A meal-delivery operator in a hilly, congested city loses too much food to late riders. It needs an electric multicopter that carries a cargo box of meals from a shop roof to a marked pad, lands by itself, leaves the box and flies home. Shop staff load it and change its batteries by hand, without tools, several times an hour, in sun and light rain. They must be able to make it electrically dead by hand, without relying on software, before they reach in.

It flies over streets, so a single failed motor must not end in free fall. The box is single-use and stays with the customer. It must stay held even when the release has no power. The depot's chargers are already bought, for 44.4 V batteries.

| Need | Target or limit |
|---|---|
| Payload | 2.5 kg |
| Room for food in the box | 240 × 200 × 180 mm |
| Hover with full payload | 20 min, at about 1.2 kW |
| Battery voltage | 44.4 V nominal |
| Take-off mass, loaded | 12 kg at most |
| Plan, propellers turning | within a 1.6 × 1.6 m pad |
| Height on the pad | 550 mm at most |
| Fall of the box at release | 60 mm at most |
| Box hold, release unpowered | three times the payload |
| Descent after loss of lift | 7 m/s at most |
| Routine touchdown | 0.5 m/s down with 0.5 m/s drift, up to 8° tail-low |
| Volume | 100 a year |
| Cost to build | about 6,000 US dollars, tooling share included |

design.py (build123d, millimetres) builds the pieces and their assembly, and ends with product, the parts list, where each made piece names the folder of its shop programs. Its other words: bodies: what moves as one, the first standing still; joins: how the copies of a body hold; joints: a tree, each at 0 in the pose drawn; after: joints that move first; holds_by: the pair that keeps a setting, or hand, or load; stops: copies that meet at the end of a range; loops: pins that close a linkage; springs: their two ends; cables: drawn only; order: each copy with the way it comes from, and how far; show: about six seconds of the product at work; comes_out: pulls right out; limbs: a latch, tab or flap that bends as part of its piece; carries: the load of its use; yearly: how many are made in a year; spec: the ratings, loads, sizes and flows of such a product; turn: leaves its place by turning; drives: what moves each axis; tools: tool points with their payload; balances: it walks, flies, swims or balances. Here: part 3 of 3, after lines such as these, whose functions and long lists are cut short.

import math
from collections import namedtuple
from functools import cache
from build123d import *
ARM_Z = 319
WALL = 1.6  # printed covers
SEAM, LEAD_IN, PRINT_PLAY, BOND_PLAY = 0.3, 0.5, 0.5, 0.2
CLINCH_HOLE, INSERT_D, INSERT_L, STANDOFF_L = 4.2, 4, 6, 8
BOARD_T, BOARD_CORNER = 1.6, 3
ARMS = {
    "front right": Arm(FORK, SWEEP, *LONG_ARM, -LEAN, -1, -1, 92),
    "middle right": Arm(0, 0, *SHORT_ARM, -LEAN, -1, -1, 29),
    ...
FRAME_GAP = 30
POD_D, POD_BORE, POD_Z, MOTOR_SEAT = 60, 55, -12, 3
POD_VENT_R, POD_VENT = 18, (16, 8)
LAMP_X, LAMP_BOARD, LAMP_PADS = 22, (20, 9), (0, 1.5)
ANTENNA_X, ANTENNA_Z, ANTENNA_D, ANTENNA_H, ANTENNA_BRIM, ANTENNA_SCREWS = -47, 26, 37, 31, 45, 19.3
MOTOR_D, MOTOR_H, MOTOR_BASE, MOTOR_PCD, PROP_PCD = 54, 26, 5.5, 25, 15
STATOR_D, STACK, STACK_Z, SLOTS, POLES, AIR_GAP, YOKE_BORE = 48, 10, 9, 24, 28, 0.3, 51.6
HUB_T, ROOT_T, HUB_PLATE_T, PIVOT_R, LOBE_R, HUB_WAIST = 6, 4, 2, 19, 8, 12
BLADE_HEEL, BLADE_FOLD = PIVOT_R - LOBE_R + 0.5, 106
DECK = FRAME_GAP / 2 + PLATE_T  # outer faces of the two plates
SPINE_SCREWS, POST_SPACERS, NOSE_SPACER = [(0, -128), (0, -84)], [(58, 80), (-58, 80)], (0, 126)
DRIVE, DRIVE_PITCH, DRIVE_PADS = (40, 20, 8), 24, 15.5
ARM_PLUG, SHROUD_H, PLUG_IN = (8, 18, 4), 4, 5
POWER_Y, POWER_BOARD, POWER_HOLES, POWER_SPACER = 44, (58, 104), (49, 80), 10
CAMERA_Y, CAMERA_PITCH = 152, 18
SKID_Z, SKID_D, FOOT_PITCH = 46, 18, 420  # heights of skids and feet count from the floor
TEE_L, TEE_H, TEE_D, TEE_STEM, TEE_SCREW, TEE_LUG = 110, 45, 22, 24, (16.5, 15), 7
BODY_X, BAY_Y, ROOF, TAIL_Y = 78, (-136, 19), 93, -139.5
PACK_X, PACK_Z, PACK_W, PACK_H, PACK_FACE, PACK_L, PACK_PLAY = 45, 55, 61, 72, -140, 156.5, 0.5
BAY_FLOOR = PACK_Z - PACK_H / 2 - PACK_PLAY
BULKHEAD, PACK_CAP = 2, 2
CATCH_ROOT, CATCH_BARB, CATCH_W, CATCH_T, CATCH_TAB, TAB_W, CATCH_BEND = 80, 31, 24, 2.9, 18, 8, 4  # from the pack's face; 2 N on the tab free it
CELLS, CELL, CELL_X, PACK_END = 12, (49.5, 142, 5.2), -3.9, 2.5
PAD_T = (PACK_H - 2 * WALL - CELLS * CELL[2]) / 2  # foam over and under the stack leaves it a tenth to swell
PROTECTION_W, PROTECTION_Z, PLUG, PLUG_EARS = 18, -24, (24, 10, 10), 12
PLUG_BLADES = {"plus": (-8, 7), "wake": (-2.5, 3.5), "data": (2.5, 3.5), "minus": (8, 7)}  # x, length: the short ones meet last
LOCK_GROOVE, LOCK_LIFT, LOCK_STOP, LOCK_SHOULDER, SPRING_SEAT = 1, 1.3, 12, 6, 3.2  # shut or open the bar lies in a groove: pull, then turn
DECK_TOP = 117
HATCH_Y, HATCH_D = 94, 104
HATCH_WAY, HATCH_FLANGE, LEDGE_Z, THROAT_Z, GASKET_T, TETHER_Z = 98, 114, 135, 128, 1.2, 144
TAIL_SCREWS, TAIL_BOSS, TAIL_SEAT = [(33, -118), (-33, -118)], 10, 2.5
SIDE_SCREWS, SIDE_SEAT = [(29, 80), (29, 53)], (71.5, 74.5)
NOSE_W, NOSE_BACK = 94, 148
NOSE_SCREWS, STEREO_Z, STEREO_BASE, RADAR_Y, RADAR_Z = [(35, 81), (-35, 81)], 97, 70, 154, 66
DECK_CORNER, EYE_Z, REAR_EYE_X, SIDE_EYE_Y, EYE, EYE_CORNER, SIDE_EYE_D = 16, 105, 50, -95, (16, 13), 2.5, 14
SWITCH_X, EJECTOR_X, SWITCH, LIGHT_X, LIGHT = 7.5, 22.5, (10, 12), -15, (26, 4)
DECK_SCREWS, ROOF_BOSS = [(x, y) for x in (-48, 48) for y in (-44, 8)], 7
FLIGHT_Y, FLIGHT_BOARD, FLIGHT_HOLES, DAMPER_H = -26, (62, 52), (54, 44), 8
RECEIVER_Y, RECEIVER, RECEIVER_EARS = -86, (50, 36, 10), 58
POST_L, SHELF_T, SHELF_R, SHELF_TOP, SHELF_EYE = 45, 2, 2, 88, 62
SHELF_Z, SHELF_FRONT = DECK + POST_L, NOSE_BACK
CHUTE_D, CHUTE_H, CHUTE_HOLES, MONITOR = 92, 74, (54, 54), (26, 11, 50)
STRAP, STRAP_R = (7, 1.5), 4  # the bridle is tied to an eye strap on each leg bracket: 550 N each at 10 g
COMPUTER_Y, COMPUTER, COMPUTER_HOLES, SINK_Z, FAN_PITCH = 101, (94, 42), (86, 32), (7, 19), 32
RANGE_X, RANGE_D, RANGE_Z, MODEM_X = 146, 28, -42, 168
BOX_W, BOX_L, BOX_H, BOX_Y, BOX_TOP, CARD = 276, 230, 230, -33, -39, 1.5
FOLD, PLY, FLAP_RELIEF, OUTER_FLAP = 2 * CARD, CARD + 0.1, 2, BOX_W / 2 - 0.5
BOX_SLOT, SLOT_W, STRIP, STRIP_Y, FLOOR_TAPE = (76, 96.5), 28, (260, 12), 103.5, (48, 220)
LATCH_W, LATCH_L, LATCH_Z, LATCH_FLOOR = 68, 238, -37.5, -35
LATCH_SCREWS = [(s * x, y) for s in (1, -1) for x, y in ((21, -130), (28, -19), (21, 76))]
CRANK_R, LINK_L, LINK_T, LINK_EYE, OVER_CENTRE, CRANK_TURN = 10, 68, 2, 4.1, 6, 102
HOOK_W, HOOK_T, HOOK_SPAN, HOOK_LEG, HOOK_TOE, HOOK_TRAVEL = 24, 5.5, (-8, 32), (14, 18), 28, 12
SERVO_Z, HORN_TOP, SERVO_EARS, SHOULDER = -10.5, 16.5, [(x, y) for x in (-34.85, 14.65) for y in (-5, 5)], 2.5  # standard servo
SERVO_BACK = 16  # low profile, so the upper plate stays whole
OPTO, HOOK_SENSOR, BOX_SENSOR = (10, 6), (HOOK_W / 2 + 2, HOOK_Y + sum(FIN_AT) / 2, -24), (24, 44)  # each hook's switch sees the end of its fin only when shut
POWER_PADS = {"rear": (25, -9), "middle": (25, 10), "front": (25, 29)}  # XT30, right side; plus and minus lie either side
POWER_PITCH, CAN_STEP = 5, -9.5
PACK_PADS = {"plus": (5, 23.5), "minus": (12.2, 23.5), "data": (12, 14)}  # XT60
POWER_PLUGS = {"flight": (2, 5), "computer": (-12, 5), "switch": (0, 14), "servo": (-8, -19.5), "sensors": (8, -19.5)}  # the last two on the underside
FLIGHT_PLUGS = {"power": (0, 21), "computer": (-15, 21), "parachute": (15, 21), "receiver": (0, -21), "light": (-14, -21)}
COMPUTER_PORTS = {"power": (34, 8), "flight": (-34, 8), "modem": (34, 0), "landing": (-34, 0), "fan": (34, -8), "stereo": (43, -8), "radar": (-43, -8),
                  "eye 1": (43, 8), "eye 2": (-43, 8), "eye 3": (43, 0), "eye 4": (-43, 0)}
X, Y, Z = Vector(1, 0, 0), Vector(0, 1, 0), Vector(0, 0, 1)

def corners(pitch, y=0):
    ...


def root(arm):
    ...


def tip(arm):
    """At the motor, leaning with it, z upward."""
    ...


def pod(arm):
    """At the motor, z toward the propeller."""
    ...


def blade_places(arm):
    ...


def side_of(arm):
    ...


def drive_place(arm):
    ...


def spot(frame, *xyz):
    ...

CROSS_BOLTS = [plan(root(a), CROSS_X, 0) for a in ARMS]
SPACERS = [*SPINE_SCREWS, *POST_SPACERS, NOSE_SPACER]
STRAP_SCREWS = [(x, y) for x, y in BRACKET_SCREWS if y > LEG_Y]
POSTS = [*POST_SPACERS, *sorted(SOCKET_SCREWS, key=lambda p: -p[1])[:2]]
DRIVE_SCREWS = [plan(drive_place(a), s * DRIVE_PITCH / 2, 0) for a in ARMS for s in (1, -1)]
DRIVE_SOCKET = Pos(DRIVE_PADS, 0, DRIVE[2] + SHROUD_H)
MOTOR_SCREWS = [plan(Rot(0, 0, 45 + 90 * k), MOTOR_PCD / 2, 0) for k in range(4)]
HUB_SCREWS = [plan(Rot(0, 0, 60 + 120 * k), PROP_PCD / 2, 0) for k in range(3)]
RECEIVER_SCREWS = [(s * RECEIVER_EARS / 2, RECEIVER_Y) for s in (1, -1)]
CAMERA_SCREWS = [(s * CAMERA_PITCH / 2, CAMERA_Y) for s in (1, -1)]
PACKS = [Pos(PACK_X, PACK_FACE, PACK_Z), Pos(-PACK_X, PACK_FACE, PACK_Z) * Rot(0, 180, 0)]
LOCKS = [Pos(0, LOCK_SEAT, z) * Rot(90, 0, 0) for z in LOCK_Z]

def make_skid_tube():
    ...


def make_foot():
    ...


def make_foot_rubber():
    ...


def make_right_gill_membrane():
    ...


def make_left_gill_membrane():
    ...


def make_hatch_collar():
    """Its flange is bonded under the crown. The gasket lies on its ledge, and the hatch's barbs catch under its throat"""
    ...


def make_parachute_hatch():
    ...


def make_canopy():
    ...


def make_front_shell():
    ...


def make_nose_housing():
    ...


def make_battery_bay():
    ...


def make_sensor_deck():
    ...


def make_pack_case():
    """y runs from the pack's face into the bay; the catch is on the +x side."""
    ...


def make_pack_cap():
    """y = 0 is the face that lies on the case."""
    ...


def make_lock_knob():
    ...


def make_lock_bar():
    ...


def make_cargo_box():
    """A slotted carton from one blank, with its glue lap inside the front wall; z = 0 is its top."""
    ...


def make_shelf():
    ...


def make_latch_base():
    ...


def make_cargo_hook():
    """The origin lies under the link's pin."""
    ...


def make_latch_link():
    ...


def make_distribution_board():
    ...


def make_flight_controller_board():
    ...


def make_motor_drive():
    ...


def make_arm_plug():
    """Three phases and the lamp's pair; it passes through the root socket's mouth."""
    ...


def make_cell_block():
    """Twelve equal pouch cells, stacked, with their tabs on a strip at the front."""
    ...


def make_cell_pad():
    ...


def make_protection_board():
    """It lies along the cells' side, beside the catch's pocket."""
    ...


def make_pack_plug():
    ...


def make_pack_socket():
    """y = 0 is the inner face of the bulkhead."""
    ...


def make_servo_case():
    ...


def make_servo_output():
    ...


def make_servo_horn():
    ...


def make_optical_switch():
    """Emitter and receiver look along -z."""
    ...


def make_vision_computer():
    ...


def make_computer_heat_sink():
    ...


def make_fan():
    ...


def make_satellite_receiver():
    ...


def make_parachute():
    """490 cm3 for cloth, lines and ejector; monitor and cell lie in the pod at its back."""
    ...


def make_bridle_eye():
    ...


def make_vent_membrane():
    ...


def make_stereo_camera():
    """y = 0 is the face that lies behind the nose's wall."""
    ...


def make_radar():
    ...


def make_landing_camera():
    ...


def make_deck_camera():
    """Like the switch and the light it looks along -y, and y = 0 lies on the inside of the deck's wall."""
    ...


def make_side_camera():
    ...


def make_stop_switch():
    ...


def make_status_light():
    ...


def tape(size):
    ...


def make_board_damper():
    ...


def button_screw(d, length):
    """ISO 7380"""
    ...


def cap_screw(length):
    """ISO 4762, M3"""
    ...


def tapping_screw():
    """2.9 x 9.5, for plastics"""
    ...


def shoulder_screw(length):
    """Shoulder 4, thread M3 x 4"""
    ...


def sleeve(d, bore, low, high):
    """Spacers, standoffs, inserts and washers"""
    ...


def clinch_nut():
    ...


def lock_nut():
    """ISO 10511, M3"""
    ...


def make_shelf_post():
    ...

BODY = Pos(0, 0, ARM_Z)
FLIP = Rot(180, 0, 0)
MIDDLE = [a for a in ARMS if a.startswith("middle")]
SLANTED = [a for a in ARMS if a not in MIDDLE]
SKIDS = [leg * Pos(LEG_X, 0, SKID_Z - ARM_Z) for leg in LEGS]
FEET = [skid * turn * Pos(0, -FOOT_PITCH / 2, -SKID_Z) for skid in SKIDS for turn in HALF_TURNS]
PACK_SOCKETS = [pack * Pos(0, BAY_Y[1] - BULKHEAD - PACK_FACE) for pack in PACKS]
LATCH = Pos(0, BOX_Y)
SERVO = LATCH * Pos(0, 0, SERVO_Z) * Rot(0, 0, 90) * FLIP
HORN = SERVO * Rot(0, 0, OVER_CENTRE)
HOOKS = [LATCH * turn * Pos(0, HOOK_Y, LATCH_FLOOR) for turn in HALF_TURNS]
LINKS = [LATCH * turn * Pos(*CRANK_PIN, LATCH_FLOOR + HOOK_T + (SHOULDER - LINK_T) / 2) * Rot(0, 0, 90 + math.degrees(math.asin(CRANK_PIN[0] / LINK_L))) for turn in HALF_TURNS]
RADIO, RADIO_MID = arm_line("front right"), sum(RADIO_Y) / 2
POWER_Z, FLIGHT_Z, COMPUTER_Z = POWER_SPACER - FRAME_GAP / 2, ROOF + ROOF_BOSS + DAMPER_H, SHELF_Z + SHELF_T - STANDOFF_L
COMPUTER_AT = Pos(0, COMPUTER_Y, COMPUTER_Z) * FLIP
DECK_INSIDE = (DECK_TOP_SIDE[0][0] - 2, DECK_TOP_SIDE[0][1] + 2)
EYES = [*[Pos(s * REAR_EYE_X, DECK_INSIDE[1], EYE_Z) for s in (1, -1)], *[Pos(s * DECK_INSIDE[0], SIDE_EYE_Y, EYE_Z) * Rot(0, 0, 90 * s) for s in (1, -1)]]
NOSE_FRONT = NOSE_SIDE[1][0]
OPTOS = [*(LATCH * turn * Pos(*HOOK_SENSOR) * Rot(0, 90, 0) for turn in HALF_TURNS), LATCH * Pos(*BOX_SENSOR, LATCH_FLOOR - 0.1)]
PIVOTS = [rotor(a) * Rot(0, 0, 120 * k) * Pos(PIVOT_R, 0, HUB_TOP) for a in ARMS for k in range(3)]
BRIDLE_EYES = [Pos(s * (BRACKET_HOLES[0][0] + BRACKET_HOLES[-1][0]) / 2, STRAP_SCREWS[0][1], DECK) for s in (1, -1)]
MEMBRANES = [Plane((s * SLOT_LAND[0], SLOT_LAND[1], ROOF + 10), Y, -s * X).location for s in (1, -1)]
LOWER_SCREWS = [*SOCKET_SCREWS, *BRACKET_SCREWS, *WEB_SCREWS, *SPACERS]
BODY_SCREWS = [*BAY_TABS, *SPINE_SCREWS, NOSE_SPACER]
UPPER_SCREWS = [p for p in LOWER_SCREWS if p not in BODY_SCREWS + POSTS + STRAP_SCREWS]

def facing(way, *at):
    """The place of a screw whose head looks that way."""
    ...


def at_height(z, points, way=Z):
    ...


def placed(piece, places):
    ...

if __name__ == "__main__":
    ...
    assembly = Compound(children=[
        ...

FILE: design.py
        *placed(cap_screw(12), [p * facing(X, TEE_LUG / 2, s * TEE_SCREW[0], TEE_SCREW[1]) for p in SKIDS for s in (1, -1)]),  # Tee screw
        *placed(lock_nut(), [p * facing(-X, -TEE_LUG / 2, s * TEE_SCREW[0], TEE_SCREW[1]) for p in SKIDS for s in (1, -1)]),  # Tee nut
        *placed(make_skid_tube(), [p * facing(Y, 0, -FOOT_PITCH / 2, 0) for p in SKIDS]),  # Skid tube
        *placed(make_foot(), FEET),  # Foot
        *placed(make_foot_rubber(), FEET),  # Foot rubber
        *placed(make_motor_drive(), map(drive_place, ARMS)),  # Motor drive
        *placed(make_arm_plug(), [drive_place(a) * DRIVE_SOCKET for a in ARMS]),  # Arm plug
        *placed(button_screw(3, 6), at_height(-DECK, DRIVE_SCREWS, -Z)),  # Drive screw, thread lock
        *placed(sleeve(CLINCH_HOLE, 3, 0, STANDOFF_L), at_height(SHELF_Z + SHELF_T, corners(COMPUTER_HOLES, COMPUTER_Y), -Z)),  # Board standoff
        *placed(sleeve(6, 3, 0, POWER_SPACER), at_height(-FRAME_GAP / 2, corners(POWER_HOLES, POWER_Y))),  # Board spacer
        BODY * Pos(0, POWER_Y, POWER_Z) * make_distribution_board(),  # Distribution board-1
        *placed(button_screw(3, 6), at_height(POWER_Z + BOARD_T, corners(POWER_HOLES, POWER_Y)) + at_height(FLIGHT_Z + BOARD_T, corners(FLIGHT_HOLES, FLIGHT_Y))
                + at_height(COMPUTER_Z - BOARD_T, corners(COMPUTER_HOLES, COMPUTER_Y), -Z) + at_height(-DECK, corners(POWER_HOLES, POWER_Y), -Z)),  # Board screw, thread lock
        BODY * Pos(0, CAMERA_Y, -DECK) * FLIP * make_landing_camera(),  # Landing camera-1
        *placed(button_screw(3, 6), at_height(-FRAME_GAP / 2, CAMERA_SCREWS) + [facing(Y, s * STEREO_BASE / 4, NOSE_FRONT, STEREO_Z) for s in (1, -1)]),  # Camera screw, thread lock
        *placed(clinch_nut(), at_height(-FRAME_GAP / 2, LATCH_SCREWS) + [facing(-Y, x, SHELF_FRONT - SHELF_T, z) for x, z in NOSE_SCREWS] + at_height(DECK, CROSS_BOLTS)),  # Clinch nut
        BODY * LATCH * make_latch_base(),  # Latch base-1
        *placed(button_screw(3, 8), at_height(-DECK - 3.5, LATCH_SCREWS, -Z)),  # Latch screw, thread lock
        BODY * SERVO * make_servo_case(),  # Servo case-1
        BODY * HORN * make_servo_output(),  # Servo output-1
        BODY * HORN * make_servo_horn(),  # Servo horn-1
        BODY * HORN * Pos(0, 0, HORN_TOP) * button_screw(3, 6),  # Horn screw, thread lock-1
        *placed(tapping_screw(), [SERVO * p for p in at_height(0, SERVO_EARS, -Z)]),  # Servo screw
        *placed(make_latch_link(), LINKS),  # Latch link
        *placed(make_cargo_hook(), HOOKS),  # Cargo hook
        *placed(shoulder_screw(SHOULDER), [HORN * Pos(s * CRANK_R, 0, HORN_TOP) for s in (1, -1)] + [p * Pos(0, 0, HOOK_T) for p in HOOKS]),  # Link screw, thread lock
        *placed(make_optical_switch(), OPTOS),  # Optical switch
        BODY * LATCH * Pos(0, 0, BOX_TOP) * make_cargo_box(),  # Cargo box-1
        *placed(tape(STRIP), [LATCH * Pos(0, s * STRIP_Y, BOX_TOP + z) for s in (1, -1) for z in (-PLY, CARD - BOX_H)]),  # Sealing strip
        BODY * LATCH * Pos(0, 0, BOX_TOP - BOX_H) * FLIP * tape(FLOOR_TAPE),  # Floor tape-1
        BODY * make_battery_bay(),  # Battery bay-1
        *placed(button_screw(3, 10), at_height(BAY_FLOOR, BODY_SCREWS)),  # Body screw, thread lock
        *placed(sleeve(INSERT_D, 3, -INSERT_L, 0), LOCKS + at_height(ROOF + ROOF_BOSS, corners(FLIGHT_HOLES, FLIGHT_Y)) + at_height(DECK_TOP, TAIL_SCREWS)),  # Threaded insert
        *placed(make_pack_socket(), PACK_SOCKETS),  # Pack socket
        *placed(tapping_screw(), [p * facing(Y, 0, BULKHEAD + 9, s * PLUG_EARS) for p in PACK_SOCKETS for s in (1, -1)]),  # Socket screw
        *placed(make_pack_case(), PACKS),  # Pack case
        *placed(make_cell_block(), PACKS),  # Battery cell block
        *placed(make_cell_pad(), [p * Pos(CELL_X, PACK_END, s * (CELLS * CELL[2] + PAD_T) / 2) for p in PACKS for s in (1, -1)]),  # Cell pad
        *placed(make_protection_board(), [p * Pos(CELL_X + CELL[0] / 2, PACK_END, PROTECTION_Z) for p in PACKS]),  # Protection board
        *placed(make_pack_plug(), [p * Pos(0, PACK_L) for p in PACKS]),  # Pack plug
        *placed(make_pack_cap(), [p * Pos(0, PACK_L - PACK_CAP) for p in PACKS]),  # Pack cap
        *placed(make_lock_bar(), LOCKS),  # Lock bar
        *placed(make_lock_knob(), [p * Pos(0, 0, SEAM) for p in LOCKS]),  # Lock knob
        *placed(sleeve(6, 4.2, 0, LOCK_SHOULDER - SPRING_SEAT), [p * Pos(0, 0, SPRING_SEAT) for p in LOCKS]),  # Wave spring
        *placed(shoulder_screw(LOCK_SHOULDER), LOCKS),  # Knob screw, thread lock
        *placed(make_board_damper(), at_height(ROOF + ROOF_BOSS, corners(FLIGHT_HOLES, FLIGHT_Y))),  # Board damper
        BODY * Pos(0, FLIGHT_Y, FLIGHT_Z) * make_flight_controller_board(),  # Flight controller board-1
        BODY * Pos(0, RECEIVER_Y, ROOF + ROOF_BOSS) * make_satellite_receiver(),  # Satellite receiver-1
        *placed(tapping_screw(), at_height(ROOF + ROOF_BOSS + 2, RECEIVER_SCREWS + DECK_SCREWS)),  # Roof screw
        BODY * make_sensor_deck(),  # Sensor deck-1
        *placed(make_vent_membrane(), MEMBRANES),  # Vent membrane
        *placed(make_deck_camera(), EYES[:2]),  # Deck camera
        *placed(make_side_camera(), EYES[2:]),  # Side camera
        BODY * Pos(SWITCH_X, DECK_INSIDE[1], EYE_Z) * make_stop_switch(),  # Stop switch-1
        BODY * Pos(EJECTOR_X, DECK_INSIDE[1], EYE_Z) * make_stop_switch(),  # Ejector switch-1
        BODY * Pos(LIGHT_X, DECK_INSIDE[1], EYE_Z) * make_status_light(),  # Status light-1
        BODY * make_front_shell(),  # Front shell-1
        *placed(tapping_screw(), [facing(s * X, s * SIDE_SEAT[1], y, z) for s in (1, -1) for y, z in SIDE_SCREWS]),  # Side screw
        *placed(make_shelf_post(), at_height(DECK, POSTS)),  # Shelf post
        BODY * Pos(0, 0, SHELF_Z) * make_shelf(),  # Shelf-1
        *placed(button_screw(3, 8), at_height(SHELF_Z, corners(CHUTE_HOLES, HATCH_Y), -Z) + at_height(SHELF_Z + SHELF_T, POSTS)),  # Shelf screw, thread lock
        BODY * Pos(0, HATCH_Y, SHELF_Z + SHELF_T) * make_parachute(),  # Parachute-1
        *placed(make_bridle_eye(), BRIDLE_EYES),  # Bridle eye
        *placed(button_screw(3, 10), at_height(DECK + STRAP[1], STRAP_SCREWS)),  # Eye screw, thread lock
        BODY * COMPUTER_AT * make_vision_computer(),  # Vision computer-1
        BODY * COMPUTER_AT * make_computer_heat_sink(),  # Computer heat sink-1
        BODY * COMPUTER_AT * Pos(0, 0, SINK_Z[1]) * make_fan(),  # Fan-1
        *placed(button_screw(3, 16), [COMPUTER_AT * p for p in at_height(SINK_Z[1] + 10, corners((FAN_PITCH, FAN_PITCH)))]),  # Fan screw, thread lock
        BODY * make_canopy(),  # Canopy-1
        BODY * make_right_gill_membrane(),  # Right gill membrane-1
        BODY * make_left_gill_membrane(),  # Left gill membrane-1
        BODY * make_hatch_collar(),  # Hatch collar-1
        BODY * Pos(0, HATCH_Y, LEDGE_Z) * sleeve(HATCH_D - 2 * BOND_PLAY, HATCH_WAY + 2 * BOND_PLAY, 0, 2),  # Hatch gasket-1
        BODY * make_parachute_hatch(),  # Parachute hatch-1
        *placed(button_screw(3, 8), at_height(DECK_TOP + TAIL_SEAT, TAIL_SCREWS)),  # Canopy screw, nylon patch
        BODY * make_nose_housing(),  # Nose housing-1
        BODY * Pos(0, NOSE_FRONT - 2, STEREO_Z) * make_stereo_camera(),  # Stereo camera-1
        BODY * Pos(0, RADAR_Y, RADAR_Z) * make_radar(),  # Radar-1
        *placed(button_screw(3, 10), [facing(-Z, s * CAMERA_PITCH / 2, RADAR_Y, RADAR_Z - 5.5) for s in (1, -1)] + [facing(Y, x, NOSE_BACK + 4, z) for x, z in NOSE_SCREWS]),  # Nose screw, thread lock
    ])


# ================================================================ harness
CORES = ("red", "black", "white")
SENSOR_CORES = ("black", "green", "white", "red")  # ground, the data pair, supply


def lead(d, colour, *way):
    """A lead along a line of points in the body's frame, its corners rounded to over three diameters."""
    way = [Vector(p) + Z * ARM_Z for p in way]
    through = [(way[0], way[1] - way[0])]
    for a, b, c in zip(way, way[1:], way[2:]):
        u, v = (b - a).normalized(), (c - b).normalized()
        run = max(3.3 * d * math.tan(math.radians(u.get_angle(v)) / 2), 2)
        through += [(b - u * run, u), (b + v * run, v)]
    through.append((way[-1], way[-1] - way[-2]))
    return {"d": d, "finish": f"{colour} rubber", "through": [["airframe", list(p), list(u.normalized())] for p, u in through]}


def ribbon(colours, *way):
    """Thin cores side by side."""
    return [lead(1.2, colour, *(Vector(p) + X * 1.2 * (k - (len(colours) - 1) / 2) for p in way)) for k, colour in enumerate(colours)]


def at_level(point, z):
    return Vector(Vector(point).X, Vector(point).Y, z)


def arch(d, colour, start, end, z, *by):
    """A lead that leaves and arrives upright, and runs level between."""
    return lead(d, colour, start, *(at_level(p, z) for p in (start, *by, end)), end)


def on_power(x, y):
    return (x, POWER_Y + y, POWER_Z + BOARD_T)


def on_flight(plug):
    return (FLIGHT_PLUGS[plug][0], FLIGHT_Y + FLIGHT_PLUGS[plug][1], FLIGHT_Z + BOARD_T)


def to_computer(port, z):
    end = spot(COMPUTER_AT, *COMPUTER_PORTS[port], SINK_Z[0] - 1)
    return (end.X, 74, z), at_level(end, z), end


def drive_leads(arm):
    """The drive's own leads: its supply rises through the upper plate's window into an XT30 plug, its CAN pair ends in a JST GH."""
    s, row, drive = side_of(arm), arm.split()[0], drive_place(arm)
    (x, y), leads = POWER_PADS[row], []
    for k, colour in ((1, "red"), (-1, "black")):
        start, end, z = spot(drive, -DRIVE_PADS, 3 * k - 3, DRIVE[2]), on_power(s * x, y + k * POWER_PITCH / 2), (2 if row == "front" else 4) + k
        by = [(s * 45, end[1] - 7)] if row == "front" else [(s * 26, -24), (s * 10, 0), (s * 10, end[1])]
        leads.append(lead(2, colour, start, *(at_level(p, z) for p in (start, *by)), at_level(by[-1], 29), at_level(end, 29), end))
    end = on_power(s * x, y + CAN_STEP)
    by = [(s * 40, end[1])] if row == "front" else [(s * 36, -26), (s * 36, end[1])]
    return [*leads, arch(1.4, "yellow", spot(drive, -DRIVE_PADS, 6, DRIVE[2]), end, 13.8, *by)]


def arm_leads(arm):
    """From the arm's plug past the cross bolt and under the lean pin to motor and lamp."""
    s, plug, socket, motor = side_of(arm), drive_place(arm) * DRIVE_SOCKET, root(arm), pod(arm)

    def along(pad, z, aside, high):
        start = spot(plug, 0, pad, ARM_PLUG[2])
        by = [(s * 32, -26)] if arm in MIDDLE else []
        return start, *(at_level(p, z) for p in (start, *by)), spot(socket, -9, -s * aside, high), spot(socket, 120, -s * aside, high)

    leads = []
    for k, colour, lane in ((-1, "red", (3, 7.7)), (0, "yellow", (5.2, 7.3)), (1, "black", (4, 5.5))):
        inside = [(-100, 2.2 * k, -6.5), (-POD_VENT_R, 2.2 * k, -6.5), (-POD_VENT_R, 2.2 * k, MOTOR_SEAT + STACK_Z - 2.5)]
        leads.append(lead(2, colour, *along(4 * k - 2, 9.8 + 2.1 * k, *lane), *(spot(motor, *p) for p in inside)))
    inside = [(-100, 0, -8.8), (-10, 0, -8.8), *[(x, 0, POD_Z + LAMP_BOARD[1] / 2 + LAMP_PADS[1]) for x in (12, LAMP_X)]]
    return [*leads, lead(1.4, "white", *along(6, 5.9, 7, 5.9), *(spot(motor, *p) for p in inside))]


def pack_leads(s):
    back, blades = BAY_Y[1] + 12, (PLUG_BLADES["plus"][0], 0, PLUG_BLADES["minus"][0])
    return [lead(d, colour, (s * PACK_X + s * blade, back, PACK_Z), (s * PACK_X + s * blade, back + 15, PACK_Z), at_level(end := on_power(s * PACK_PADS[pad][0], PACK_PADS[pad][1]), 40), end)
            for d, colour, pad, blade in zip((3.6, 1.8, 3.6), ("red", "yellow", "black"), ("plus", "data", "minus"), blades)]


def antenna_lead(arm):
    s, z, front = side_of(arm), ROOF + ROOF_BOSS + 5, RECEIVER_Y + RECEIVER[1] / 2 + 3
    return lead(1.4, "grey", (s * 18, front, z), (s * 18, -8, z), (s * 6, 8, z), (s * 6, 8, 7), spot(root(arm), -8, s * 5, 7), spot(root(arm), 120, s * 5, 7),
                spot(tip(arm), -90, 0, 2), spot(tip(arm), ANTENNA_X, 0, 2), spot(tip(arm), ANTENNA_X, 0, ANTENNA_Z - 3))


def eye_lead(k):
    s, lane = (1, -1)[k % 2], 37 + 2 * (k // 2)
    return lead(1.4, "black", spot(EYES[k], 0, 9, 0), spot(EYES[k], 0, 20, 0), (s * lane, -104 if k < 2 else -84, EYE_Z + 2), (s * lane, 4, EYE_Z + 2),
                (s * (lane - 14), 12, EYE_Z + 2), (s * (lane - 14), 34, EYE_Z + 2), (s * (lane - 14), 34, 37 - k), *to_computer(f"eye {k + 1}", 37 - k))


def nose_lead(s, port, *start):
    end = to_computer(port, 39)[1:]
    return ribbon(SENSOR_CORES, *start, (s * 42, 135, STEREO_Z), (s * 59, end[0].Y, STEREO_Z), (s * 59, end[0].Y, 39), *end)


def under_power(plug, z, pin=0):
    end = Vector(on_power(*POWER_PLUGS[plug])) + (pin, 0, -BOARD_T)
    return at_level(end, z), end


def latch_lead(k, *by):
    """From a switch's side to its pin of the plug on the board's underside."""
    start, clear = (spot(OPTOS[k], 0, -OPTO[0] / 2 - run, OPTO[1] / 2) for run in (0, 8))
    return lead(1.2, "grey", start, clear, *by, *under_power("sensors", HOOK_SENSOR[2], 2 * k - 2))


def bridle_leg(s):
    """3 mm braided UHMWPE, 9 kN, from the parachute's swivel to an eye strap."""
    eye = spot(BRIDLE_EYES[s < 0], 0, 0, 2 * STRAP_R - 1.7)
    mouth = Pos(0, HATCH_Y, SHELF_Z + CHUTE_H - 16) * Rot(0, 0, 45 * s - 90)
    return lead(3, "white", spot(mouth, CHUTE_D / 2, 0, 0), spot(mouth, CHUTE_D / 2 + 16, 0, 0), eye + Y * 15, eye)

# Main rail: 44.4 V (50.4 full), 27 A in hover and 70 A at peak, from two 12S packs by 2.5 mm2 silicone leads and XT60 plugs to the distribution board.
#   A pack's output is dead until its short wake blade is grounded; its protection board then precharges the rail and closes.
#   It takes no current from the rail until both are within 0.5 V. Two 5 kW diodes hold surges under 75 V.
# Stop switch: one pole grounds each pack's wake blade, by way of the distribution board. Opening it cuts the whole rail, with no software between.
# Ejector switch: one pole grounds the parachute's enable line. Opening it cuts the ejector off from its cell, with no software between; the monitor reports it to the flight controller.
# Three fused converters: 5 V 1 A (flight controller, receiver, latch switches, light; 0.6 A), 7.4 V 3 A (the servo alone; 2.5 A at stall)
#   and 12 V 3 A (computer, fan, radar, modem; 1.8 A). The computer's carrier makes the cameras' 5 V and the flight controller's second feed, the modem the rangefinder's.
# Each motor: its own 40 A sensorless drive behind a 20 A fuse, fed by 18 AWG and CAN; three 18 AWG phases (14 A at peak) and the 5 V lamp lead run from the arm's plug through the tube.
# Servo and the three latch switches: two plugs under the distribution board, carried on to the flight controller by its nine-core lead. Antennas: coax to the receiver.
CABLES = [
    *(c for a in ARMS for c in drive_leads(a) + arm_leads(a)),
    *pack_leads(1), *pack_leads(-1),
    *map(antenna_lead, MIDDLE),
    *map(eye_lead, range(4)),
    lead(2.4, "black", p := on_power(*POWER_PLUGS["flight"]), at_level(p, 6), (0, 11, 6), (0, 11, 122), at_level(p := on_flight("power"), 122), p),
    lead(1.4, "grey", (SWITCH_X, DECK_INSIDE[1] + 9, EYE_Z), (SWITCH_X, -120, EYE_Z), (3, -111, EYE_Z), (3, -111, PACK_Z), (3, 12, PACK_Z), (3, 12, 9),
         at_level(p := on_power(*POWER_PLUGS["switch"]), 9), p),
    lead(1.4, "grey", *((EJECTOR_X, y, z) for y, z in ((DECK_INSIDE[1] + 9, EYE_Z), (-120, EYE_Z), (-111, 112.5), (-100, 112.5), (-80, 120), (-5, 120))),
         at_level(p := (9, HATCH_Y - (CHUTE_D + MONITOR[1]) / 2, SHELF_Z + SHELF_T + MONITOR[2]), 120), p),
    lead(2, "red", p := on_power(*POWER_PLUGS["computer"]), at_level(p, 32), *to_computer("power", 32)),
    lead(1.8, "grey", p := on_flight("computer"), at_level(p, 121), (p[0], 34, 121), (p[0], 34, 41), *to_computer("flight", 41)),
    *ribbon(CORES, p := on_flight("parachute"), at_level(p, 121), at_level(p := (0, HATCH_Y - (CHUTE_D + MONITOR[1]) / 2, SHELF_Z + SHELF_T + MONITOR[2]), 121), p),
    *ribbon(SENSOR_CORES, p := on_flight("receiver"), at_level(p, 120), at_level(p := (0, RECEIVER_Y + 10, ROOF + ROOF_BOSS + RECEIVER[2]), 120), p),
    lead(1.2, "grey", *((LIGHT_X, y, z) for y, z in ((DECK_INSIDE[1] + 9, EYE_Z), (-120, EYE_Z), (-111, 112.5), (-100, 112.5), (-80, 119))), at_level(p := on_flight("light"), 119), p),
    *nose_lead(1, "stereo", (10, NOSE_FRONT - 14, STEREO_Z), (10, RADAR_Y, STEREO_Z)),
    *nose_lead(-1, "radar", (-10, RADAR_Y, RADAR_Z + 20), (-10, RADAR_Y, STEREO_Z)),
    lead(1.8, "black", (0, CAMERA_Y, -DECK), (0, CAMERA_Y, 0), (-8, NOSE_SPACER[1], 0), (-8, 104, 0), (-8, 104, 21), *to_computer("landing", 21)[1:]),
    lead(2.4, "black", spot(RADIO, MODEM_X - 15, RADIO_MID, -6), spot(RADIO, 58, RADIO_MID, -6), (47, 78, -4), (26, 82, 1), (26, 82, 27), *to_computer("modem", 27)[1:]),
    lead(1.4, "grey", *(spot(RADIO, x, RADIO_MID, z) for x, z in ((RANGE_X, RANGE_Z + 20), (RANGE_X, 0), (MODEM_X - 15, 0)))),
    *ribbon(CORES[:2], (19.4, COMPUTER_Y + 8, 31), *to_computer("fan", 31)[1:]),
    *ribbon(("brown", "red", "orange"), p := spot(SERVO, 10.1, 0, 4 - SERVO_BACK), (0, -11.5, p.Z), (0, -11.5, -20), *under_power("servo", -20)),
    latch_lead(0), latch_lead(1, (-21, -90, -24), (-21, -5, -24)), latch_lead(2, (12, -4, HOOK_SENSOR[2])),
    bridle_leg(1), bridle_leg(-1),
    lead(1, "white", (0, HATCH_Y, TETHER_Z), (12, HATCH_Y, TETHER_Z - 1), (12, HATCH_Y, SHELF_Z + SHELF_T + CHUTE_H)),  # the hatch's tether
]


# ================================================================ the product
def made(folder, material, finish, **more):
    return {"folder": folder, "material": material, "finish": finish, **more}


def bought(name, material, finish, grams, *threads):
    return {"bought": name, "material": material, "finish": finish, "grams": grams, **({"threads": list(threads)} if threads else {})}


def thread(start, way, length, d=3, male=False):
    return {"male": male, "d": d, "pitch": {2.5: 0.45, 3: 0.5}[d], "from": list(start), "to": list(Vector(start) + way * length)}


def some(piece, count, index=0, skip=0):
    """The names of the index-th set of count copies."""
    return [f"{piece}-{skip + index * count + k + 1}" for k in range(count)]


def locked(piece, count, index=0, skip=0):
    return some(f"{piece}, thread lock", count, index, skip)


def world(frame, *xyz):
    return list(spot(BODY * frame, *xyz))


def way_in(frame, way):
    return spot(frame, *way) - frame.position


def put(copies, way=Z, travel=30):
    return {"put": [copies] if isinstance(copies, str) else copies, "from": list(way), "travel": travel}


def first(copy):
    return {"put": [copy]}


def tube_of(arm):
    alike = [a for a in (MIDDLE if arm in MIDDLE else SLANTED) if ARMS[a].hand == ARMS[arm].hand]
    return f"{'Short' if arm in MIDDLE else 'Long'} arm tube {'CCW' if ARMS[arm].hand > 0 else 'CW'}-{alike.index(arm) + 1}"


def lens_of(arm):
    return {"middle right": "Green lens-1", "middle left": "Red lens-1"}.get(arm) or f"Amber lens-{SLANTED.index(arm) + 1}"


def cap_of(arm):
    return f"Short pod cap-{MIDDLE.index(arm) + 1}" if arm in MIDDLE else f"Pod cap-{SLANTED.index(arm) + 1}"


def blades_of(arm):
    alike = [a for a in ARMS if ARMS[a].hand == ARMS[arm].hand]
    return some("Propeller blade CCW" if ARMS[arm].hand > 0 else "Propeller blade CW", 3, alike.index(arm))


def arm_steps(k, arm):
    n, up, inward = k + 1, way_in(pod(arm), Z), way_in(root(arm), -X)
    steps = [
        first(f"Motor mount-{n}"),
        put([f"Motor base-{n}", f"Motor stator-{n}", *some("Motor bearing", 2, k), f"Motor bell-{n}", f"Motor magnets-{n}"], up),
        put(locked("Motor screw", 4, k), -up), put(lens_of(arm), -up),
        {"group": f"{arm} cap", "steps": [first(cap_of(arm)), put(f"Lamp board-{n}", up)]}, put(f"@{arm} cap", -up), put(locked("Pod screw", 2, k), -up),
        put(tube_of(arm), inward, 40), put(f"Lean pin-{n}", way_in(pod(arm), Y), 40),
    ]
    if arm in MIDDLE:
        m = MIDDLE.index(arm)
        steps += [put(f"Antenna post-{m + 1}", inward, 400), put(f"Cable grommet-{m + 1}", -up), put(f"Antenna-{m + 1}", -up), put(some("Antenna screw, nylon patch", 2, m), up)]
    if arm == "front right":
        steps += [{"group": "radio", "steps": [first("Radio housing-1"), put("Rangefinder-1", -Z), put("Modem-1"), put("Radio lid-1"), put(some("Lid screw", 2))]}, put("@radio", inward, 170)]
    return [{"group": f"{arm} arm", "steps": steps}, put(f"@{arm} arm", -inward, 110)]


def propeller_steps(k, arm):
    stack = [f"Propeller hub-{k + 1}", locked("Hub screw", 3, k), some("Root bush", 3, k), some("Root washer", 3, k), blades_of(arm), some("Root washer", 3, k, len(PIVOTS)),
             f"Hub plate-{k + 1}", locked("Root screw", 3, k)]
    return [put(copies, way_in(pod(arm), Z)) for copies in stack]


def skid_steps(k, s):
    feet, rubbers = some("Foot", 2, k), some("Foot rubber", 2, k)
    return [{"group": f"skid {k + 1}", "steps": [first(f"Skid tee-{k + 1}"), put(f"Skid tube-{k + 1}", Y, 280), put(f"Leg tube-{k + 1}", Z, 45), put(some("Tee screw", 2, k), s * X),
                                               put(some("Tee nut", 2, k), -s * X), put(feet[0], -s * Y), put(feet[1], s * Y), put(rubbers, -Z)]},
            put(f"@skid {k + 1}", -Z, 50), put(f"Leg bolt-{k + 1}", -Y, 40), put(f"Leg nut-{k + 1}", Y)]


def pack_steps(n):
    cells = [first(f"Battery cell block-{n}"), put(f"Cell pad-{2 * n - 1}", way_in(PACKS[n - 1], Z)), put(f"Cell pad-{2 * n}", way_in(PACKS[n - 1], -Z)),
             put(f"Protection board-{n}", way_in(PACKS[n - 1], X)), put(f"Pack plug-{n}", Y)]
    return [{"group": f"pack {n}", "steps": [first(f"Pack case-{n}"), {"group": f"cells {n}", "steps": cells}, put(f"@cells {n}", Y, 160), put(f"Pack cap-{n}", Y)]}, put(f"@pack {n}", -Y, 170)]


AL, HARD_AL, PA = "aluminium 6061-T6", "aluminium 7075-T6", "PA12"
BLACK, GREY, DARK = "#232528 anodised", "#474c54 plastic", "#26282c plastic"
MOTOR = "brushless outrunner motor 4810, 150 KV, 44.4 V, 600 W, two 695ZZ bearings"
SERVO_UNIT = "low-profile standard servo 52 g, metal gears 250:1, potentiometer, 180 deg, 7.4 V, 2.5 A at stall, 2 N m"
COMPUTER_UNIT = "vision computer module on carrier, with heat sink, 12 V 10 W"
ARM_TUBE = "roll-wrapped high-modulus carbon fibre tube (190 GPa) 25 x 23"  # puts the arms' bending modes at 60 to 71 Hz, above the 53 Hz of hover
OPEN_LOCKS = {"upper lock.turn": -90, "lower lock.turn": -90}
DECK_CAMERAS = some("Deck camera", 2) + some("Side camera", 2)
SPIN = [f"{a} rotor" for a in ARMS]
BLADES = [(f"{a} blade {n}", a, copy) for a in ARMS for n, copy in enumerate(blades_of(a), 1)]

product = {
    "name": "Delivery hexacopter drone with cargo box",
    "yearly": 100,
    "pieces": {
        "Lower plate": made("lower_plate", HARD_AL, BLACK),
        "Upper plate": made("upper_plate", HARD_AL, BLACK),
        "Side web": made("side_web", HARD_AL, BLACK),
        "Front web": made("front_web", HARD_AL, BLACK),
        "Root socket": made("root_socket", AL, BLACK),
        "Motor mount": made("motor_mount", AL, BLACK),
        "Pod cap": made("pod_cap", PA, GREY),
        "Short pod cap": made("short_pod_cap", PA, GREY),
        "Lamp board": made("lamp_board", "FR4", "green plastic"),
        "Amber lens": made("lamp_lens", "PC", "#f0b848 plastic"),
        "Green lens": made("lamp_lens", "PC", "#2fd584 plastic"),
        "Red lens": made("lamp_lens", "PC", "#d8362a plastic"),
        "Propeller hub": made("propeller_hub", HARD_AL, BLACK),
        "Hub plate": made("hub_plate", HARD_AL, "grey anodised"),
        "Propeller blade CCW": made("propeller_blade_ccw", "PA6-GF30", "#8b8e92 plastic"),
        "Propeller blade CW": made("propeller_blade_cw", "PA6-GF30", "#8b8e92 plastic"),
        "Antenna post": made("antenna_post", PA, GREY),
        "Radio housing": made("radio_housing", PA, DARK),
        "Radio lid": made("radio_lid", PA, DARK),
        "Leg bracket": made("leg_bracket", AL, BLACK),
        "Skid tee": made("skid_tee", PA, DARK),
        "Foot": made("foot", PA, GREY),
        "Distribution board": made("distribution_board", "FR4", "green plastic"),
        "Flight controller board": made("flight_controller_board", "FR4", "green plastic"),
        "Latch base": made("latch_base", PA, GREY),
        "Latch link": made("latch_link", "stainless steel 304", "stainless steel"),
        "Cargo hook": made("cargo_hook", AL, "aluminium"),
        "Cargo box": made("cargo_box", "card", "white card"),
        "Battery bay": made("battery_bay", PA, GREY),
        "Pack case": made("pack_case", PA, DARK),
        "Pack cap": made("pack_cap", PA, DARK),
        "Lock bar": made("lock_bar", HARD_AL, BLACK),
        "Lock knob": made("lock_knob", PA, "#8b8e92 plastic"),
        "Sensor deck": made("sensor_deck", PA, "#5a5f67 plastic"),
        "Front shell": made("front_shell", PA, "#5a5f67 plastic"),
        "Shelf": made("shelf", "aluminium 5052-H32", "aluminium"),
        "Canopy": made("canopy", "ASA", "#f4c400 plastic"),
        "Hatch collar": made("hatch_collar", PA, DARK),
        "Parachute hatch": made("parachute_hatch", PA, "#f4c400 paint"),
        "Nose housing": made("nose_housing", PA, GREY),
        **{f"Long arm tube {hand}": bought(f"{ARM_TUBE} x 412, cut and drilled for a {hand} rotor", "carbon fibre", "#303236 plastic", 50) for hand in ("CCW", "CW")},
        **{f"Short arm tube {hand}": bought(f"{ARM_TUBE} x 382, cut and drilled for a {hand} rotor", "carbon fibre", "#303236 plastic", 46) for hand in ("CCW", "CW")},
        "Leg tube": bought("roll-wrapped carbon fibre tube 20 x 18 x 240, cut and drilled", "carbon fibre", "#303236 plastic", 22),
        "Skid tube": bought("roll-wrapped carbon fibre tube 18 x 16 x 420", "carbon fibre", "#303236 plastic", 35),
        "Foot rubber": bought("rubber ferrule for a 16 mm leg, 25 x 22", "rubber EPDM", "black rubber", 8.5),
        "Root bush": bought("stainless spacer sleeve 4.1 x 7 x 5", "stainless steel", "stainless steel", 1),
        "Root washer": bought("PTFE thrust washer 7.2 x 15 x 0.4", "PTFE", "white plastic", 0.12),
        "Motor base": bought(MOTOR, "aluminium 7075", "black anodised", 26, *(thread((x, y, 0), Z, MOTOR_BASE) for x, y in MOTOR_SCREWS)),
        "Motor stator": bought(MOTOR, "copper on silicon steel", "copper", 84),
        "Motor bearing": bought(MOTOR, "bearing steel", "steel", 2.4),
        "Motor bell": bought(MOTOR, "aluminium and steel", "black anodised", 40, *(thread((x, y, MOTOR_H), -Z, 5) for x, y in HUB_SCREWS)),
        "Motor magnets": bought(MOTOR, "neodymium", "nickel", 15),
        "Motor drive": bought("potted brushless speed controller (ESC), 18 to 80 V 40 A, sensorless, CAN, 5 V lamp output, XT30 lead, keyed motor socket", "aluminium", "black anodised", 20,
                              *(thread((s * DRIVE_PITCH / 2, 0, 0), Z, 5) for s in (1, -1))),
        "Arm plug": bought("sealed keyed motor plug, 3 x 20 A and 2 signal contacts", "PA6-GF30", "#e0a020 plastic", 2),
        "Battery cell block": bought("lithium polymer battery, 12 high-energy pouch cells 5.2 x 49.5 x 142 in series, 44.4 V 5.5 Ah, 3C and 7C for 10 s, with thermistor", "lithium polymer", "silver", 1090),
        "Protection board": bought("12S battery protection board (BMS), 100 V 60 A output switch with wake input, precharge, reverse blocking for parallel packs, and fuse", "FR4", "green plastic", 30),
        "Cell pad": bought("self-adhesive foam pad 45.5 x 142 x 3.2", "foam", "black rubber", 1.5),
        "Pack plug": bought("keyed blade battery connector, receptacle, 60 V 60 A, 2 power and 2 signal contacts", "PA6-GF30", "black plastic", 7),
        "Pack socket": bought("keyed blade battery connector, panel header, 60 V 60 A, 2 power and 2 short signal blades", "PA6-GF30", "black plastic", 10),
        "Antenna": bought("helical GNSS antenna, MMCX, 3.3 V", "PC", GREY, 22, *(thread((0, s * ANTENNA_SCREWS, 0), Z, 4.5, 2.5) for s in (1, -1))),
        "Satellite receiver": bought("dual-antenna RTK GNSS receiver, shielded, 5 V 1 W", "aluminium", "aluminium", 26),
        "Modem": bought("4G modem module with antenna, 12 V 3 W", "PC", "black plastic", 10),
        "Rangefinder": bought("laser rangefinder module, 5 V 0.5 W", "PC", "black plastic", 7),
        "Vision computer": bought(COMPUTER_UNIT, "FR4", "green plastic", 55),
        "Computer heat sink": bought(COMPUTER_UNIT, "aluminium", "black anodised", 45, *(thread((x, y, SINK_Z[1]), -Z, 8) for x, y in corners((FAN_PITCH, FAN_PITCH)))),
        "Fan": bought("axial fan 40 x 40 x 10, 12 V 1 W, 11 m3/h", "PBT", "black plastic", 17),
        "Stereo camera": bought("stereo camera module, 70 mm base, 5 V 1.5 W", "aluminium", "black anodised", 28, *(thread((s * STEREO_BASE / 4, 0, 0), -Y, 5) for s in (1, -1))),
        "Radar": bought("millimetre-wave radar module, 12 V 2 W", "PBT", "black plastic", 12, *(thread((s * CAMERA_PITCH / 2, 0, 0), Z, 5) for s in (1, -1))),
        "Landing camera": bought("damped landing camera module, 5 V 1 W", "aluminium", "black anodised", 16, *(thread((s * CAMERA_PITCH / 2, 0, 0), Z, 5) for s in (1, -1))),
        "Deck camera": bought("sealed camera module, 5 V 0.4 W", "PC", "black plastic", 4),
        "Side camera": bought("sealed wide-angle camera module, round bezel, 5 V 0.4 W", "PC", "black plastic", 4),
        **{f"{name} switch": bought("sealed latching push switch, two poles, gold signal contacts, 60 V 0.1 A", "PC", f"{colour} plastic", 3)
           for name, colour in (("Stop", "#8b8e92"), ("Ejector", "#c8452a"))},
        "Status light": bought("LED status bar, 5 V 20 mA", "PC", "#8b8e92 plastic", 2),
        "Optical switch": bought("sealed reflective optical switch, range 1 to 6 mm, 5 V", "PC", "black plastic", 1),
        "Parachute": bought("rescue parachute canister for 12 kg at 6 m/s, 1.8 m canopy, 400 N ejector that is dead until its enable line is grounded, with bridle and its own monitor and cell", "nylon", "#c8452a plastic", 330,
                            *(thread((x, y, 0), Z, 8) for x, y in corners(CHUTE_HOLES))),
        "Bridle eye": bought("stainless eye strap 7 x 1.5, holes 19 apart, 3 kN", "stainless steel", "stainless steel", 3),
        "Hatch gasket": bought("self-adhesive soft closed-cell foam seal 2.6 x 2, laid in a ring", "EPDM foam", "black rubber", 0.2),
        "Vent membrane": bought("self-adhesive water-repellent vent mesh 42 x 18", "PET", "black plastic", 0.1),
        **{f"{side} gill membrane": bought("self-adhesive water-repellent vent mesh 34 x 23", "PET", "black plastic", 0.1) for side in ("Right", "Left")},
        "Servo case": bought(SERVO_UNIT, "PA6-GF30", "black plastic", 50),
        "Servo output": bought(SERVO_UNIT, "steel", "steel", 2, thread((0, 0, 15.4), -Z, 6)),
        "Servo horn": bought("aluminium double servo horn, 25 teeth", "aluminium", "#c0281e anodised", 3.5, *(thread((s * CRANK_R, 0, HORN_TOP), -Z, 4.5) for s in (1, -1))),
        "Board damper": bought("rubber vibration standoff M3, 7 x 8, stud and tapped hole", "steel and rubber", "black rubber", 1.3, thread((0, 0, 0), -Z, 5, male=True), thread((0, 0, DAMPER_H), -Z, 5)),
        "Frame spacer": bought("aluminium round spacer M3 x 30, threaded, outside 6", "aluminium", "aluminium", 1.7, thread((0, 0, 0), Z, FRAME_GAP)),
        "Board spacer": bought("aluminium round spacer M3 x 10, threaded, outside 6", "aluminium", "aluminium", 0.6, thread((0, 0, 0), Z, POWER_SPACER)),
        "Shelf post": bought("male-female hexagon standoff M3 x 45 + 6, aluminium", "aluminium", "aluminium", 3.2, thread((0, 0, 0), -Z, 6, male=True), thread((0, 0, POST_L), -Z, 8)),
        "Link screw, thread lock": bought("hardened shoulder screw 4 x 2.5, M3 x 4, nickel plated", "alloy steel", "nickel", 1.3, thread((0, 0, 0), -Z, 4, male=True)),
        "Knob screw, thread lock": bought("stainless shoulder screw 4 x 6, M3 x 4", "stainless steel", "blackened steel", 1.6, thread((0, 0, 0), -Z, 4, male=True)),
        **{f"{name}, thread lock": {"bought": size, "material": "stainless steel", "finish": "blackened steel"} for size, names in {
            "ISO7380 M2.5x6": ["Pod screw"],
            "ISO7380 M3x6": ["Drive screw", "Board screw", "Camera screw", "Horn screw"],
            "ISO7380 M3x8": ["Frame screw", "Motor screw", "Latch screw", "Shelf screw"],
            "ISO7380 M3x10": ["Body screw", "Nose screw", "Eye screw"],
            "ISO7380 M3x16": ["Fan screw"],
            "ISO7380 M4x12": ["Root screw"],
            "ISO4762 M3x10": ["Hub screw"],
            "ISO4762 M3x14": ["Pinch screw"],
            "ISO7380 M3x35": ["Cross bolt"]}.items() for name in names},
        **{name: {"bought": "TAPPING 2.9x9.5", "material": "stainless steel", "finish": "blackened steel"} for name in ("Servo screw", "Socket screw", "Roof screw", "Side screw")},
        "Lid screw": {"bought": "TAPPING 2.9x9.5", "material": "stainless steel", "finish": "stainless steel"},
        "Tee screw": {"bought": "ISO4762 M3x12", "material": "stainless steel", "finish": "blackened steel"},
        **{name: {"bought": size, "material": "stainless steel", "finish": "blackened steel"} for name, size in {
            "Tee nut": "ISO10511 M3", "Leg nut": "ISO10511 M3", "Leg bolt": "ISO7380 M3x30", "Cross bolt washer": "ISO7089 M3", "Lean pin": "ISO2338 3x28"}.items()},
        "Canopy screw, nylon patch": {"bought": "ISO7380 M3x8", "material": "stainless steel", "finish": "blackened steel"},
        "Antenna screw, nylon patch": {"bought": "ISO7380 M2.5x6", "material": "stainless steel", "finish": "blackened steel"},
        "Clinch nut": {"bought": "CLINCH M3"},
        "Board standoff": {"bought": "STANDOFF M3x8"},
        "Threaded insert": {"bought": "INSERT M3x6"},
        "Wave spring": bought("crest-to-crest wave spring 4.2 x 6, free length 5, 4 N/mm, solid at 1.3", "stainless spring steel", "stainless steel", 0.1),
        "Sealing strip": bought("double-sided carton sealing tape 12 x 260 x 0.1", "PET", "clear", 0.4),
        "Floor tape": bought("reinforced gummed paper tape 48 x 220 x 0.1", "paper", "white card", 1),
        "Cable grommet": bought("push-in grommet for a 6 mm hole, bore 4", "rubber EPDM", "black rubber", 0.1),
    },
    "bodies": {
        "airframe": ["Lower plate-1"],
        **{f"{a} rotor": [f"Motor bell-{k + 1}", f"Motor magnets-{k + 1}", f"Propeller hub-{k + 1}", f"Hub plate-{k + 1}", *locked("Hub screw", 3, k), *locked("Root screw", 3, k),
                          *some("Root bush", 3, k), *some("Root washer", 3, k), *some("Root washer", 3, k, len(PIVOTS))] for k, a in enumerate(ARMS)},
        **{name: [copy] for name, _, copy in BLADES},
        "crank": ["Servo output-1", "Servo horn-1", *locked("Horn screw", 1), *locked("Link screw", 2)],
        "front link": ["Latch link-1"], "rear link": ["Latch link-2"],
        "front hook": ["Cargo hook-1", *locked("Link screw", 1, 2)], "rear hook": ["Cargo hook-2", *locked("Link screw", 1, 3)],
        "box": ["Cargo box-1", *some("Sealing strip", 4), "Floor tape-1"],
        **{f"{side} pack": [f"Pack case-{n}", f"Battery cell block-{n}", *some("Cell pad", 2, n - 1), f"Protection board-{n}", f"Pack plug-{n}", f"Pack cap-{n}"] for n, side in ((1, "right"), (2, "left"))},
        **{f"{level} lock": [f"Lock bar-{n}", f"Lock knob-{n}"] for n, level in ((1, "upper"), (2, "lower"))},
    },
    "joins": [
        *(j for k, a in enumerate(ARMS, 1) for j in ([tube_of(a), f"Root socket-{k}", "clamp"], [tube_of(a), f"Motor mount-{k}", "glue"], [f"Lean pin-{k}", f"Motor mount-{k}", "press"],
                                                    [lens_of(a), f"Motor mount-{k}", "glue"], [f"Lamp board-{k}", cap_of(a), "glue"])),
        ["Antenna post-1", "Motor mount-2", "glue"], ["Antenna post-2", "Motor mount-5", "glue"],
        ["Cable grommet-1", "Motor mount-2", "press"], ["Cable grommet-2", "Motor mount-5", "press"],
        ["Radio housing-1", tube_of("front right"), "glue"], ["Modem-1", "Radio housing-1", "glue"], ["Rangefinder-1", "Radio housing-1", "glue"],
        # Each pack's plug is soldered to its protection board and then potted
        *(j for n in (1, 2) for j in ([f"Leg tube-{n}", f"Leg bracket-{n}", "clamp"], [f"Protection board-{n}", f"Battery cell block-{n}", "glue"],
                                      [f"Pack cap-{n}", f"Pack case-{n}", "glue"], [f"Battery cell block-{n}", f"Pack case-{n}", "glue"], [f"Pack plug-{n}", f"Battery cell block-{n}", "glue"],
                                      [f"Lock knob-{n}", f"Lock bar-{n}", "glue"])),
        *([c, "Latch base-1", "glue"] for c in some("Optical switch", 3)),
        *(j for n in (1, 2, 3, 4) for j in ([f"Foot-{n}", f"Skid tube-{(n + 1) // 2}", "glue"], [f"Foot rubber-{n}", f"Foot-{n}", "glue"],
                                            [f"Cell pad-{n}", f"Battery cell block-{(n + 1) // 2}", "glue"])),
        *([c, "Sensor deck-1", "glue"] for c in [*DECK_CAMERAS, *some("Vent membrane", 2), "Stop switch-1", "Ejector switch-1", "Status light-1"]),
        # The tees are bonded as well, since a nylon clamp alone would creep
        *([f"{tube} tube-{n}", f"Skid tee-{n}", "clamp"] for tube in ("Leg", "Skid") for n in (1, 2)),
        *([c, "Cargo box-1", "glue"] for c in [*some("Sealing strip", 4), "Floor tape-1"]),
        *([c, "Canopy-1", "glue"] for c in ("Hatch collar-1", "Right gill membrane-1", "Left gill membrane-1")),
        ["Parachute hatch-1", "Hatch collar-1", "snap"], ["Hatch gasket-1", "Hatch collar-1", "glue"],
        *([c, "Lower plate-1", "press"] for c in some("Clinch nut", 6)),
        *([c, "Upper plate-1", "press"] for c in some("Clinch nut", 6, skip=8)),
        *([c, "Shelf-1", "press"] for c in some("Clinch nut", 2, skip=6) + some("Board standoff", 4)),
        # The inserts are knurled and melted in
        *([c, "Battery bay-1", "press"] for c in some("Threaded insert", 6)),
        *([c, "Sensor deck-1", "press"] for c in some("Threaded insert", 2, skip=6)),
    ],
    "joints": [
        *({"name": f"{a} rotor", "type": "hinge", "on": "airframe", "moves": f"{a} rotor", "at": world(pod(a), 0, 0, MOTOR_SEAT + MOTOR_H / 2), "axis": list(way_in(tip(a), Z * ARMS[a].hand))} for a in ARMS),
        *({"name": name, "type": "hinge", "on": f"{a} rotor", "moves": name, "at": world(blade_places(a)[k % 3], PIVOT_R, 0, 0), "axis": list(way_in(tip(a), Z)),
           "range": [-BLADE_FOLD, BLADE_FOLD], "holds_by": "load"}
          for k, (name, a, _) in enumerate(BLADES)),
        {"name": "latch", "type": "hinge", "on": "airframe", "moves": "crank", "at": world(SERVO, 0, 0, 8), "axis": [0, 0, 1], "range": [0, CRANK_TURN]},
        *(j for k, (end, s) in enumerate((("front", 1), ("rear", -1))) for j in (
            {"name": f"{end} link", "type": "hinge", "on": "crank", "moves": f"{end} link", "at": world(LINKS[k], 0, 0, LINK_T / 2), "axis": [0, 0, 1]},
            {"name": f"{end} hook", "type": "slide", "on": "airframe", "moves": f"{end} hook", "at": world(HOOKS[k], 0, HOOK_LEG[0], 0), "axis": [0, -s, 0], "range": [-0.1, HOOK_TRAVEL]})),
        {"name": "box", "type": "slide", "on": "airframe", "moves": "box", "at": world(LATCH, 0, 0, BOX_TOP), "axis": [0, 0, -1], "range": [0, ARM_Z + BOX_TOP - BOX_H],
         "after": {"latch": CRANK_TURN}, "comes_out": True, "holds_by": "load"},  # it hangs on the two hooks and falls freely once they open
        *({"name": f"{side} pack", "type": "slide", "on": "airframe", "moves": f"{side} pack", "at": world(PACKS[k], 0, PACK_L / 2, 0), "axis": [0, -1, 0], "range": [0, 160],
           "after": {**OPEN_LOCKS, f"{side} catch": CATCH_BEND}, "comes_out": True} for k, side in enumerate(("right", "left"))),
        *({"name": f"{level} lock", "type": "turn-slide", "on": "airframe", "moves": f"{level} lock", "at": world(LOCKS[k], 0, 0, 2), "axis": [0, -1, 0],
           "range": {"slide": [0, LOCK_LIFT], "turn": [-90, 0]}, "after": {f"{level} lock.slide": LOCK_LIFT}, "holds_by": [f"Wave spring-{k + 1}", f"Lock knob-{k + 1}"]} for k, level in enumerate(("upper", "lower"))),
    ],
    "limbs": [{"name": f"{side} catch", "of": f"Pack case-{n}", "box": [[PACK_W / 2 - CATCH_T - 0.5, -CATCH_TAB - 1, -CATCH_W / 2 - 0.5], [PACK_W / 2 + 2, CATCH_ROOT - 2, CATCH_W / 2 + 0.5]],
               "at": world(PACKS[n - 1], PACK_W / 2 - WALL / 2, CATCH_ROOT - 2, 0), "axis": list(way_in(PACKS[n - 1], -Z)), "range": [0, CATCH_BEND]} for n, side in ((1, "right"), (2, "left"))],
    "stops": [{"joint": "latch", "at": 0, "between": ["Servo horn-1", "Latch base-1"]},
              *({"joint": joint, "at": at, "between": [f"Lock bar-{n}", "Battery bay-1"]} for n, (joint, turn) in enumerate(OPEN_LOCKS.items(), 1) for at in (0, turn))],
    "springs": [{"copy": f"Wave spring-{k + 1}", "from": ["airframe", world(LOCKS[k], 0, 0, LOCK_SHOULDER)], "to": [f"{level} lock", world(LOCKS[k], 0, 0, SPRING_SEAT)]}
                for k, level in enumerate(("upper", "lower"))],
    "loops": [{"between": [f"{end} link", f"{end} hook"], "at": world(LINKS[k], LINK_L, 0, LINK_T / 2), "axis": [0, 0, 1]} for k, end in enumerate(("front", "rear"))],
    "drives": [
        *({"joint": f"{a} rotor", "by": [f"Motor stator-{k}", f"Motor magnets-{k}"], "rated": 0.6, "peak": 0.9, "speed": 26400} for k, a in enumerate(ARMS, 1)),
        {"joint": "latch", "by": ["Servo case-1", "Servo output-1"], "rated": 0.7, "peak": 2, "speed": 375},
    ],
    "tools": [{"on": "Latch base-1", "at": world(LATCH, 0, 0, LATCH_Z), "payload_kg": 2.5}],
    "balances": True,
    "cables": CABLES,
    "order": [
        first("Lower plate-1"), put(some("Clinch nut", 6)),
        put(some("Motor drive", 6)), put(locked("Drive screw", 12), -Z),
        put(some("Board spacer", 4)), put(locked("Board screw", 4, 3), -Z), put("Distribution board-1"), put(locked("Board screw", 4)),
        put("Landing camera-1", -Z), put(locked("Camera screw", 2)),
        put(some("Root socket", 6) + some("Leg bracket", 2) + some("Side web", 2) + some("Front web", 2) + some("Frame spacer", len(SPACERS)), Z, 80), put(locked("Frame screw", len(LOWER_SCREWS)), -Z),
        {"group": "upper plate", "steps": [first("Upper plate-1"), put(some("Clinch nut", 6, skip=8))]}, put("@upper plate", Z, 60),
        *(step for k, a in enumerate(ARMS) for step in arm_steps(k, a)),
        put(some("Cross bolt washer", 6), -Z), put(locked("Cross bolt", 6), -Z, 45), put(locked("Frame screw", len(UPPER_SCREWS), skip=len(LOWER_SCREWS))),
        *(put(locked("Pinch screw", 2, k), way_in(root(a), Y)) for k, a in enumerate(ARMS)),
        put(some("Arm plug", 6)), put(some("Bridle eye", 2)), put(locked("Eye screw", 4)),
        *skid_steps(0, 1), *skid_steps(1, -1),
        {"group": "latch", "steps": [
            first("Latch base-1"), put(["Servo case-1", "Servo output-1"]), put(some("Servo screw", 4), Z, 40), put("Servo horn-1", -Z), put(locked("Horn screw", 1), -Z),
            put(some("Optical switch", 3)),
            *({"put": [f"Cargo hook-{n}"], "path": [[0, -11 * s, 0], [0, 0, 40]]} for n, s in ((1, 1), (2, -1))),
            *({"put": [f"Latch link-{n}"], "path": [[10 * s, 0, 0], [0, -s * (CRANK_R + LINK_L / 2), 0], [0, 0, -30]]} for n, s in ((1, 1), (2, -1))),
            put(locked("Link screw", 2), -Z), put(locked("Link screw", 2, 1))]},
        put("@latch", -Z, 60), put(locked("Latch screw", 6), -Z),
        {"group": "bay", "steps": [first("Battery bay-1"), put(some("Threaded insert", 2), -Y), put(some("Threaded insert", 4, skip=2))]},
        put("@bay", Z, 60), put(locked("Body screw", 4), Z, 100),
        put(some("Pack socket", 2), Y), put(some("Socket screw", 4), Y),
        put(some("Board damper", 4)), put("Flight controller board-1"), put(locked("Board screw", 4, 1)), put("Satellite receiver-1"), put(some("Roof screw", 2)),
        {"group": "deck", "steps": [
            first("Sensor deck-1"), put(some("Threaded insert", 2, skip=6)), put(some("Vent membrane", 2), -Z),
            *({"put": [camera], "path": [list(way_in(eye, Y * 3)), [0, 0, -30]]} for camera, eye in zip(DECK_CAMERAS, EYES)),
            {"put": ["Stop switch-1", "Ejector switch-1", "Status light-1"], "path": [[0, 4, 0], [0, 0, -30]]}]},
        put("@deck"), put(some("Roof screw", 4, skip=2)),
        put("Front shell-1", Z, 160), put(some("Side screw", 2), X), put(some("Side screw", 2, 1), -X), put(locked("Body screw", 1, skip=4)),
        put(some("Shelf post", 4)),
        {"group": "shelf", "steps": [
            first("Shelf-1"), put(some("Clinch nut", 2, skip=6), -Y), put(some("Board standoff", 4)), put("Parachute-1"), put(locked("Shelf screw", 4), -Z),
            put(["Vision computer-1", "Computer heat sink-1"], -Z), put(locked("Board screw", 4, 2), -Z), put("Fan-1", -Z), put(locked("Fan screw", 4), -Z)]},
        put("@shelf", Z, 100), put(locked("Shelf screw", 4, 1), Z, 80),
        {"group": "canopy", "steps": [first("Canopy-1"), put("Hatch collar-1", -Z, 140), put("Hatch gasket-1"), put("Right gill membrane-1", -X), put("Left gill membrane-1", X)]},
        put("@canopy", Z, 140), put(some("Canopy screw, nylon patch", 2)), put("Parachute hatch-1"),
        {"group": "nose", "steps": [first("Nose housing-1"), put("Stereo camera-1", -Y, 60), put(locked("Camera screw", 2, 1), Y), put("Radar-1", -Y), put(locked("Nose screw", 2), -Z)]},
        put("@nose", Y), put(locked("Nose screw", 2, 1), Y, 60),
        *(step for k, a in enumerate(ARMS) for step in propeller_steps(k, a)),
        *pack_steps(1), *pack_steps(2),
        put(some("Lock bar", 2), -Y), put(some("Lock knob", 2), -Y), put(some("Wave spring", 2), -Y), put(locked("Knob screw", 2), -Y),
        {"group": "carton", "steps": [first("Cargo box-1"), put(some("Sealing strip", 2), Y), put(some("Sealing strip", 2, 1), -Y), put("Floor tape-1", -Z)]},
        put("@carton", -Z, 50),
    ],
    "show": [
        {"move": dict.fromkeys(SPIN, 1440), "seconds": 2.5, "steady": True},
        {"move": {**dict.fromkeys(SPIN, 2160), "latch": CRANK_TURN}, "seconds": 1.2, "steady": True},
        {"move": {**dict.fromkeys(SPIN, 2520), "box": ARM_Z + BOX_TOP - BOX_H}, "seconds": 0.6, "steady": True},
        {"move": dict.fromkeys(SPIN, 3600), "light": True, "seconds": 1.8, "steady": True},
    ],
    "carries": [{"on": ["Cargo hook-1", "Cargo hook-2"], "newtons": 75}],  # three times the payload
    "spec": {"grams": 7400, "volts": 44.4, "watts": 1200, "run_hours": 0.33, "use": "outdoor",
             "loads": [{"on": eye, "newtons": 550, "way": [0, 0, 1], "at": world(place, 0, 0, 2 * STRAP_R)} for eye, place in zip(some("Bridle eye", 2), BRIDLE_EYES)]},
}
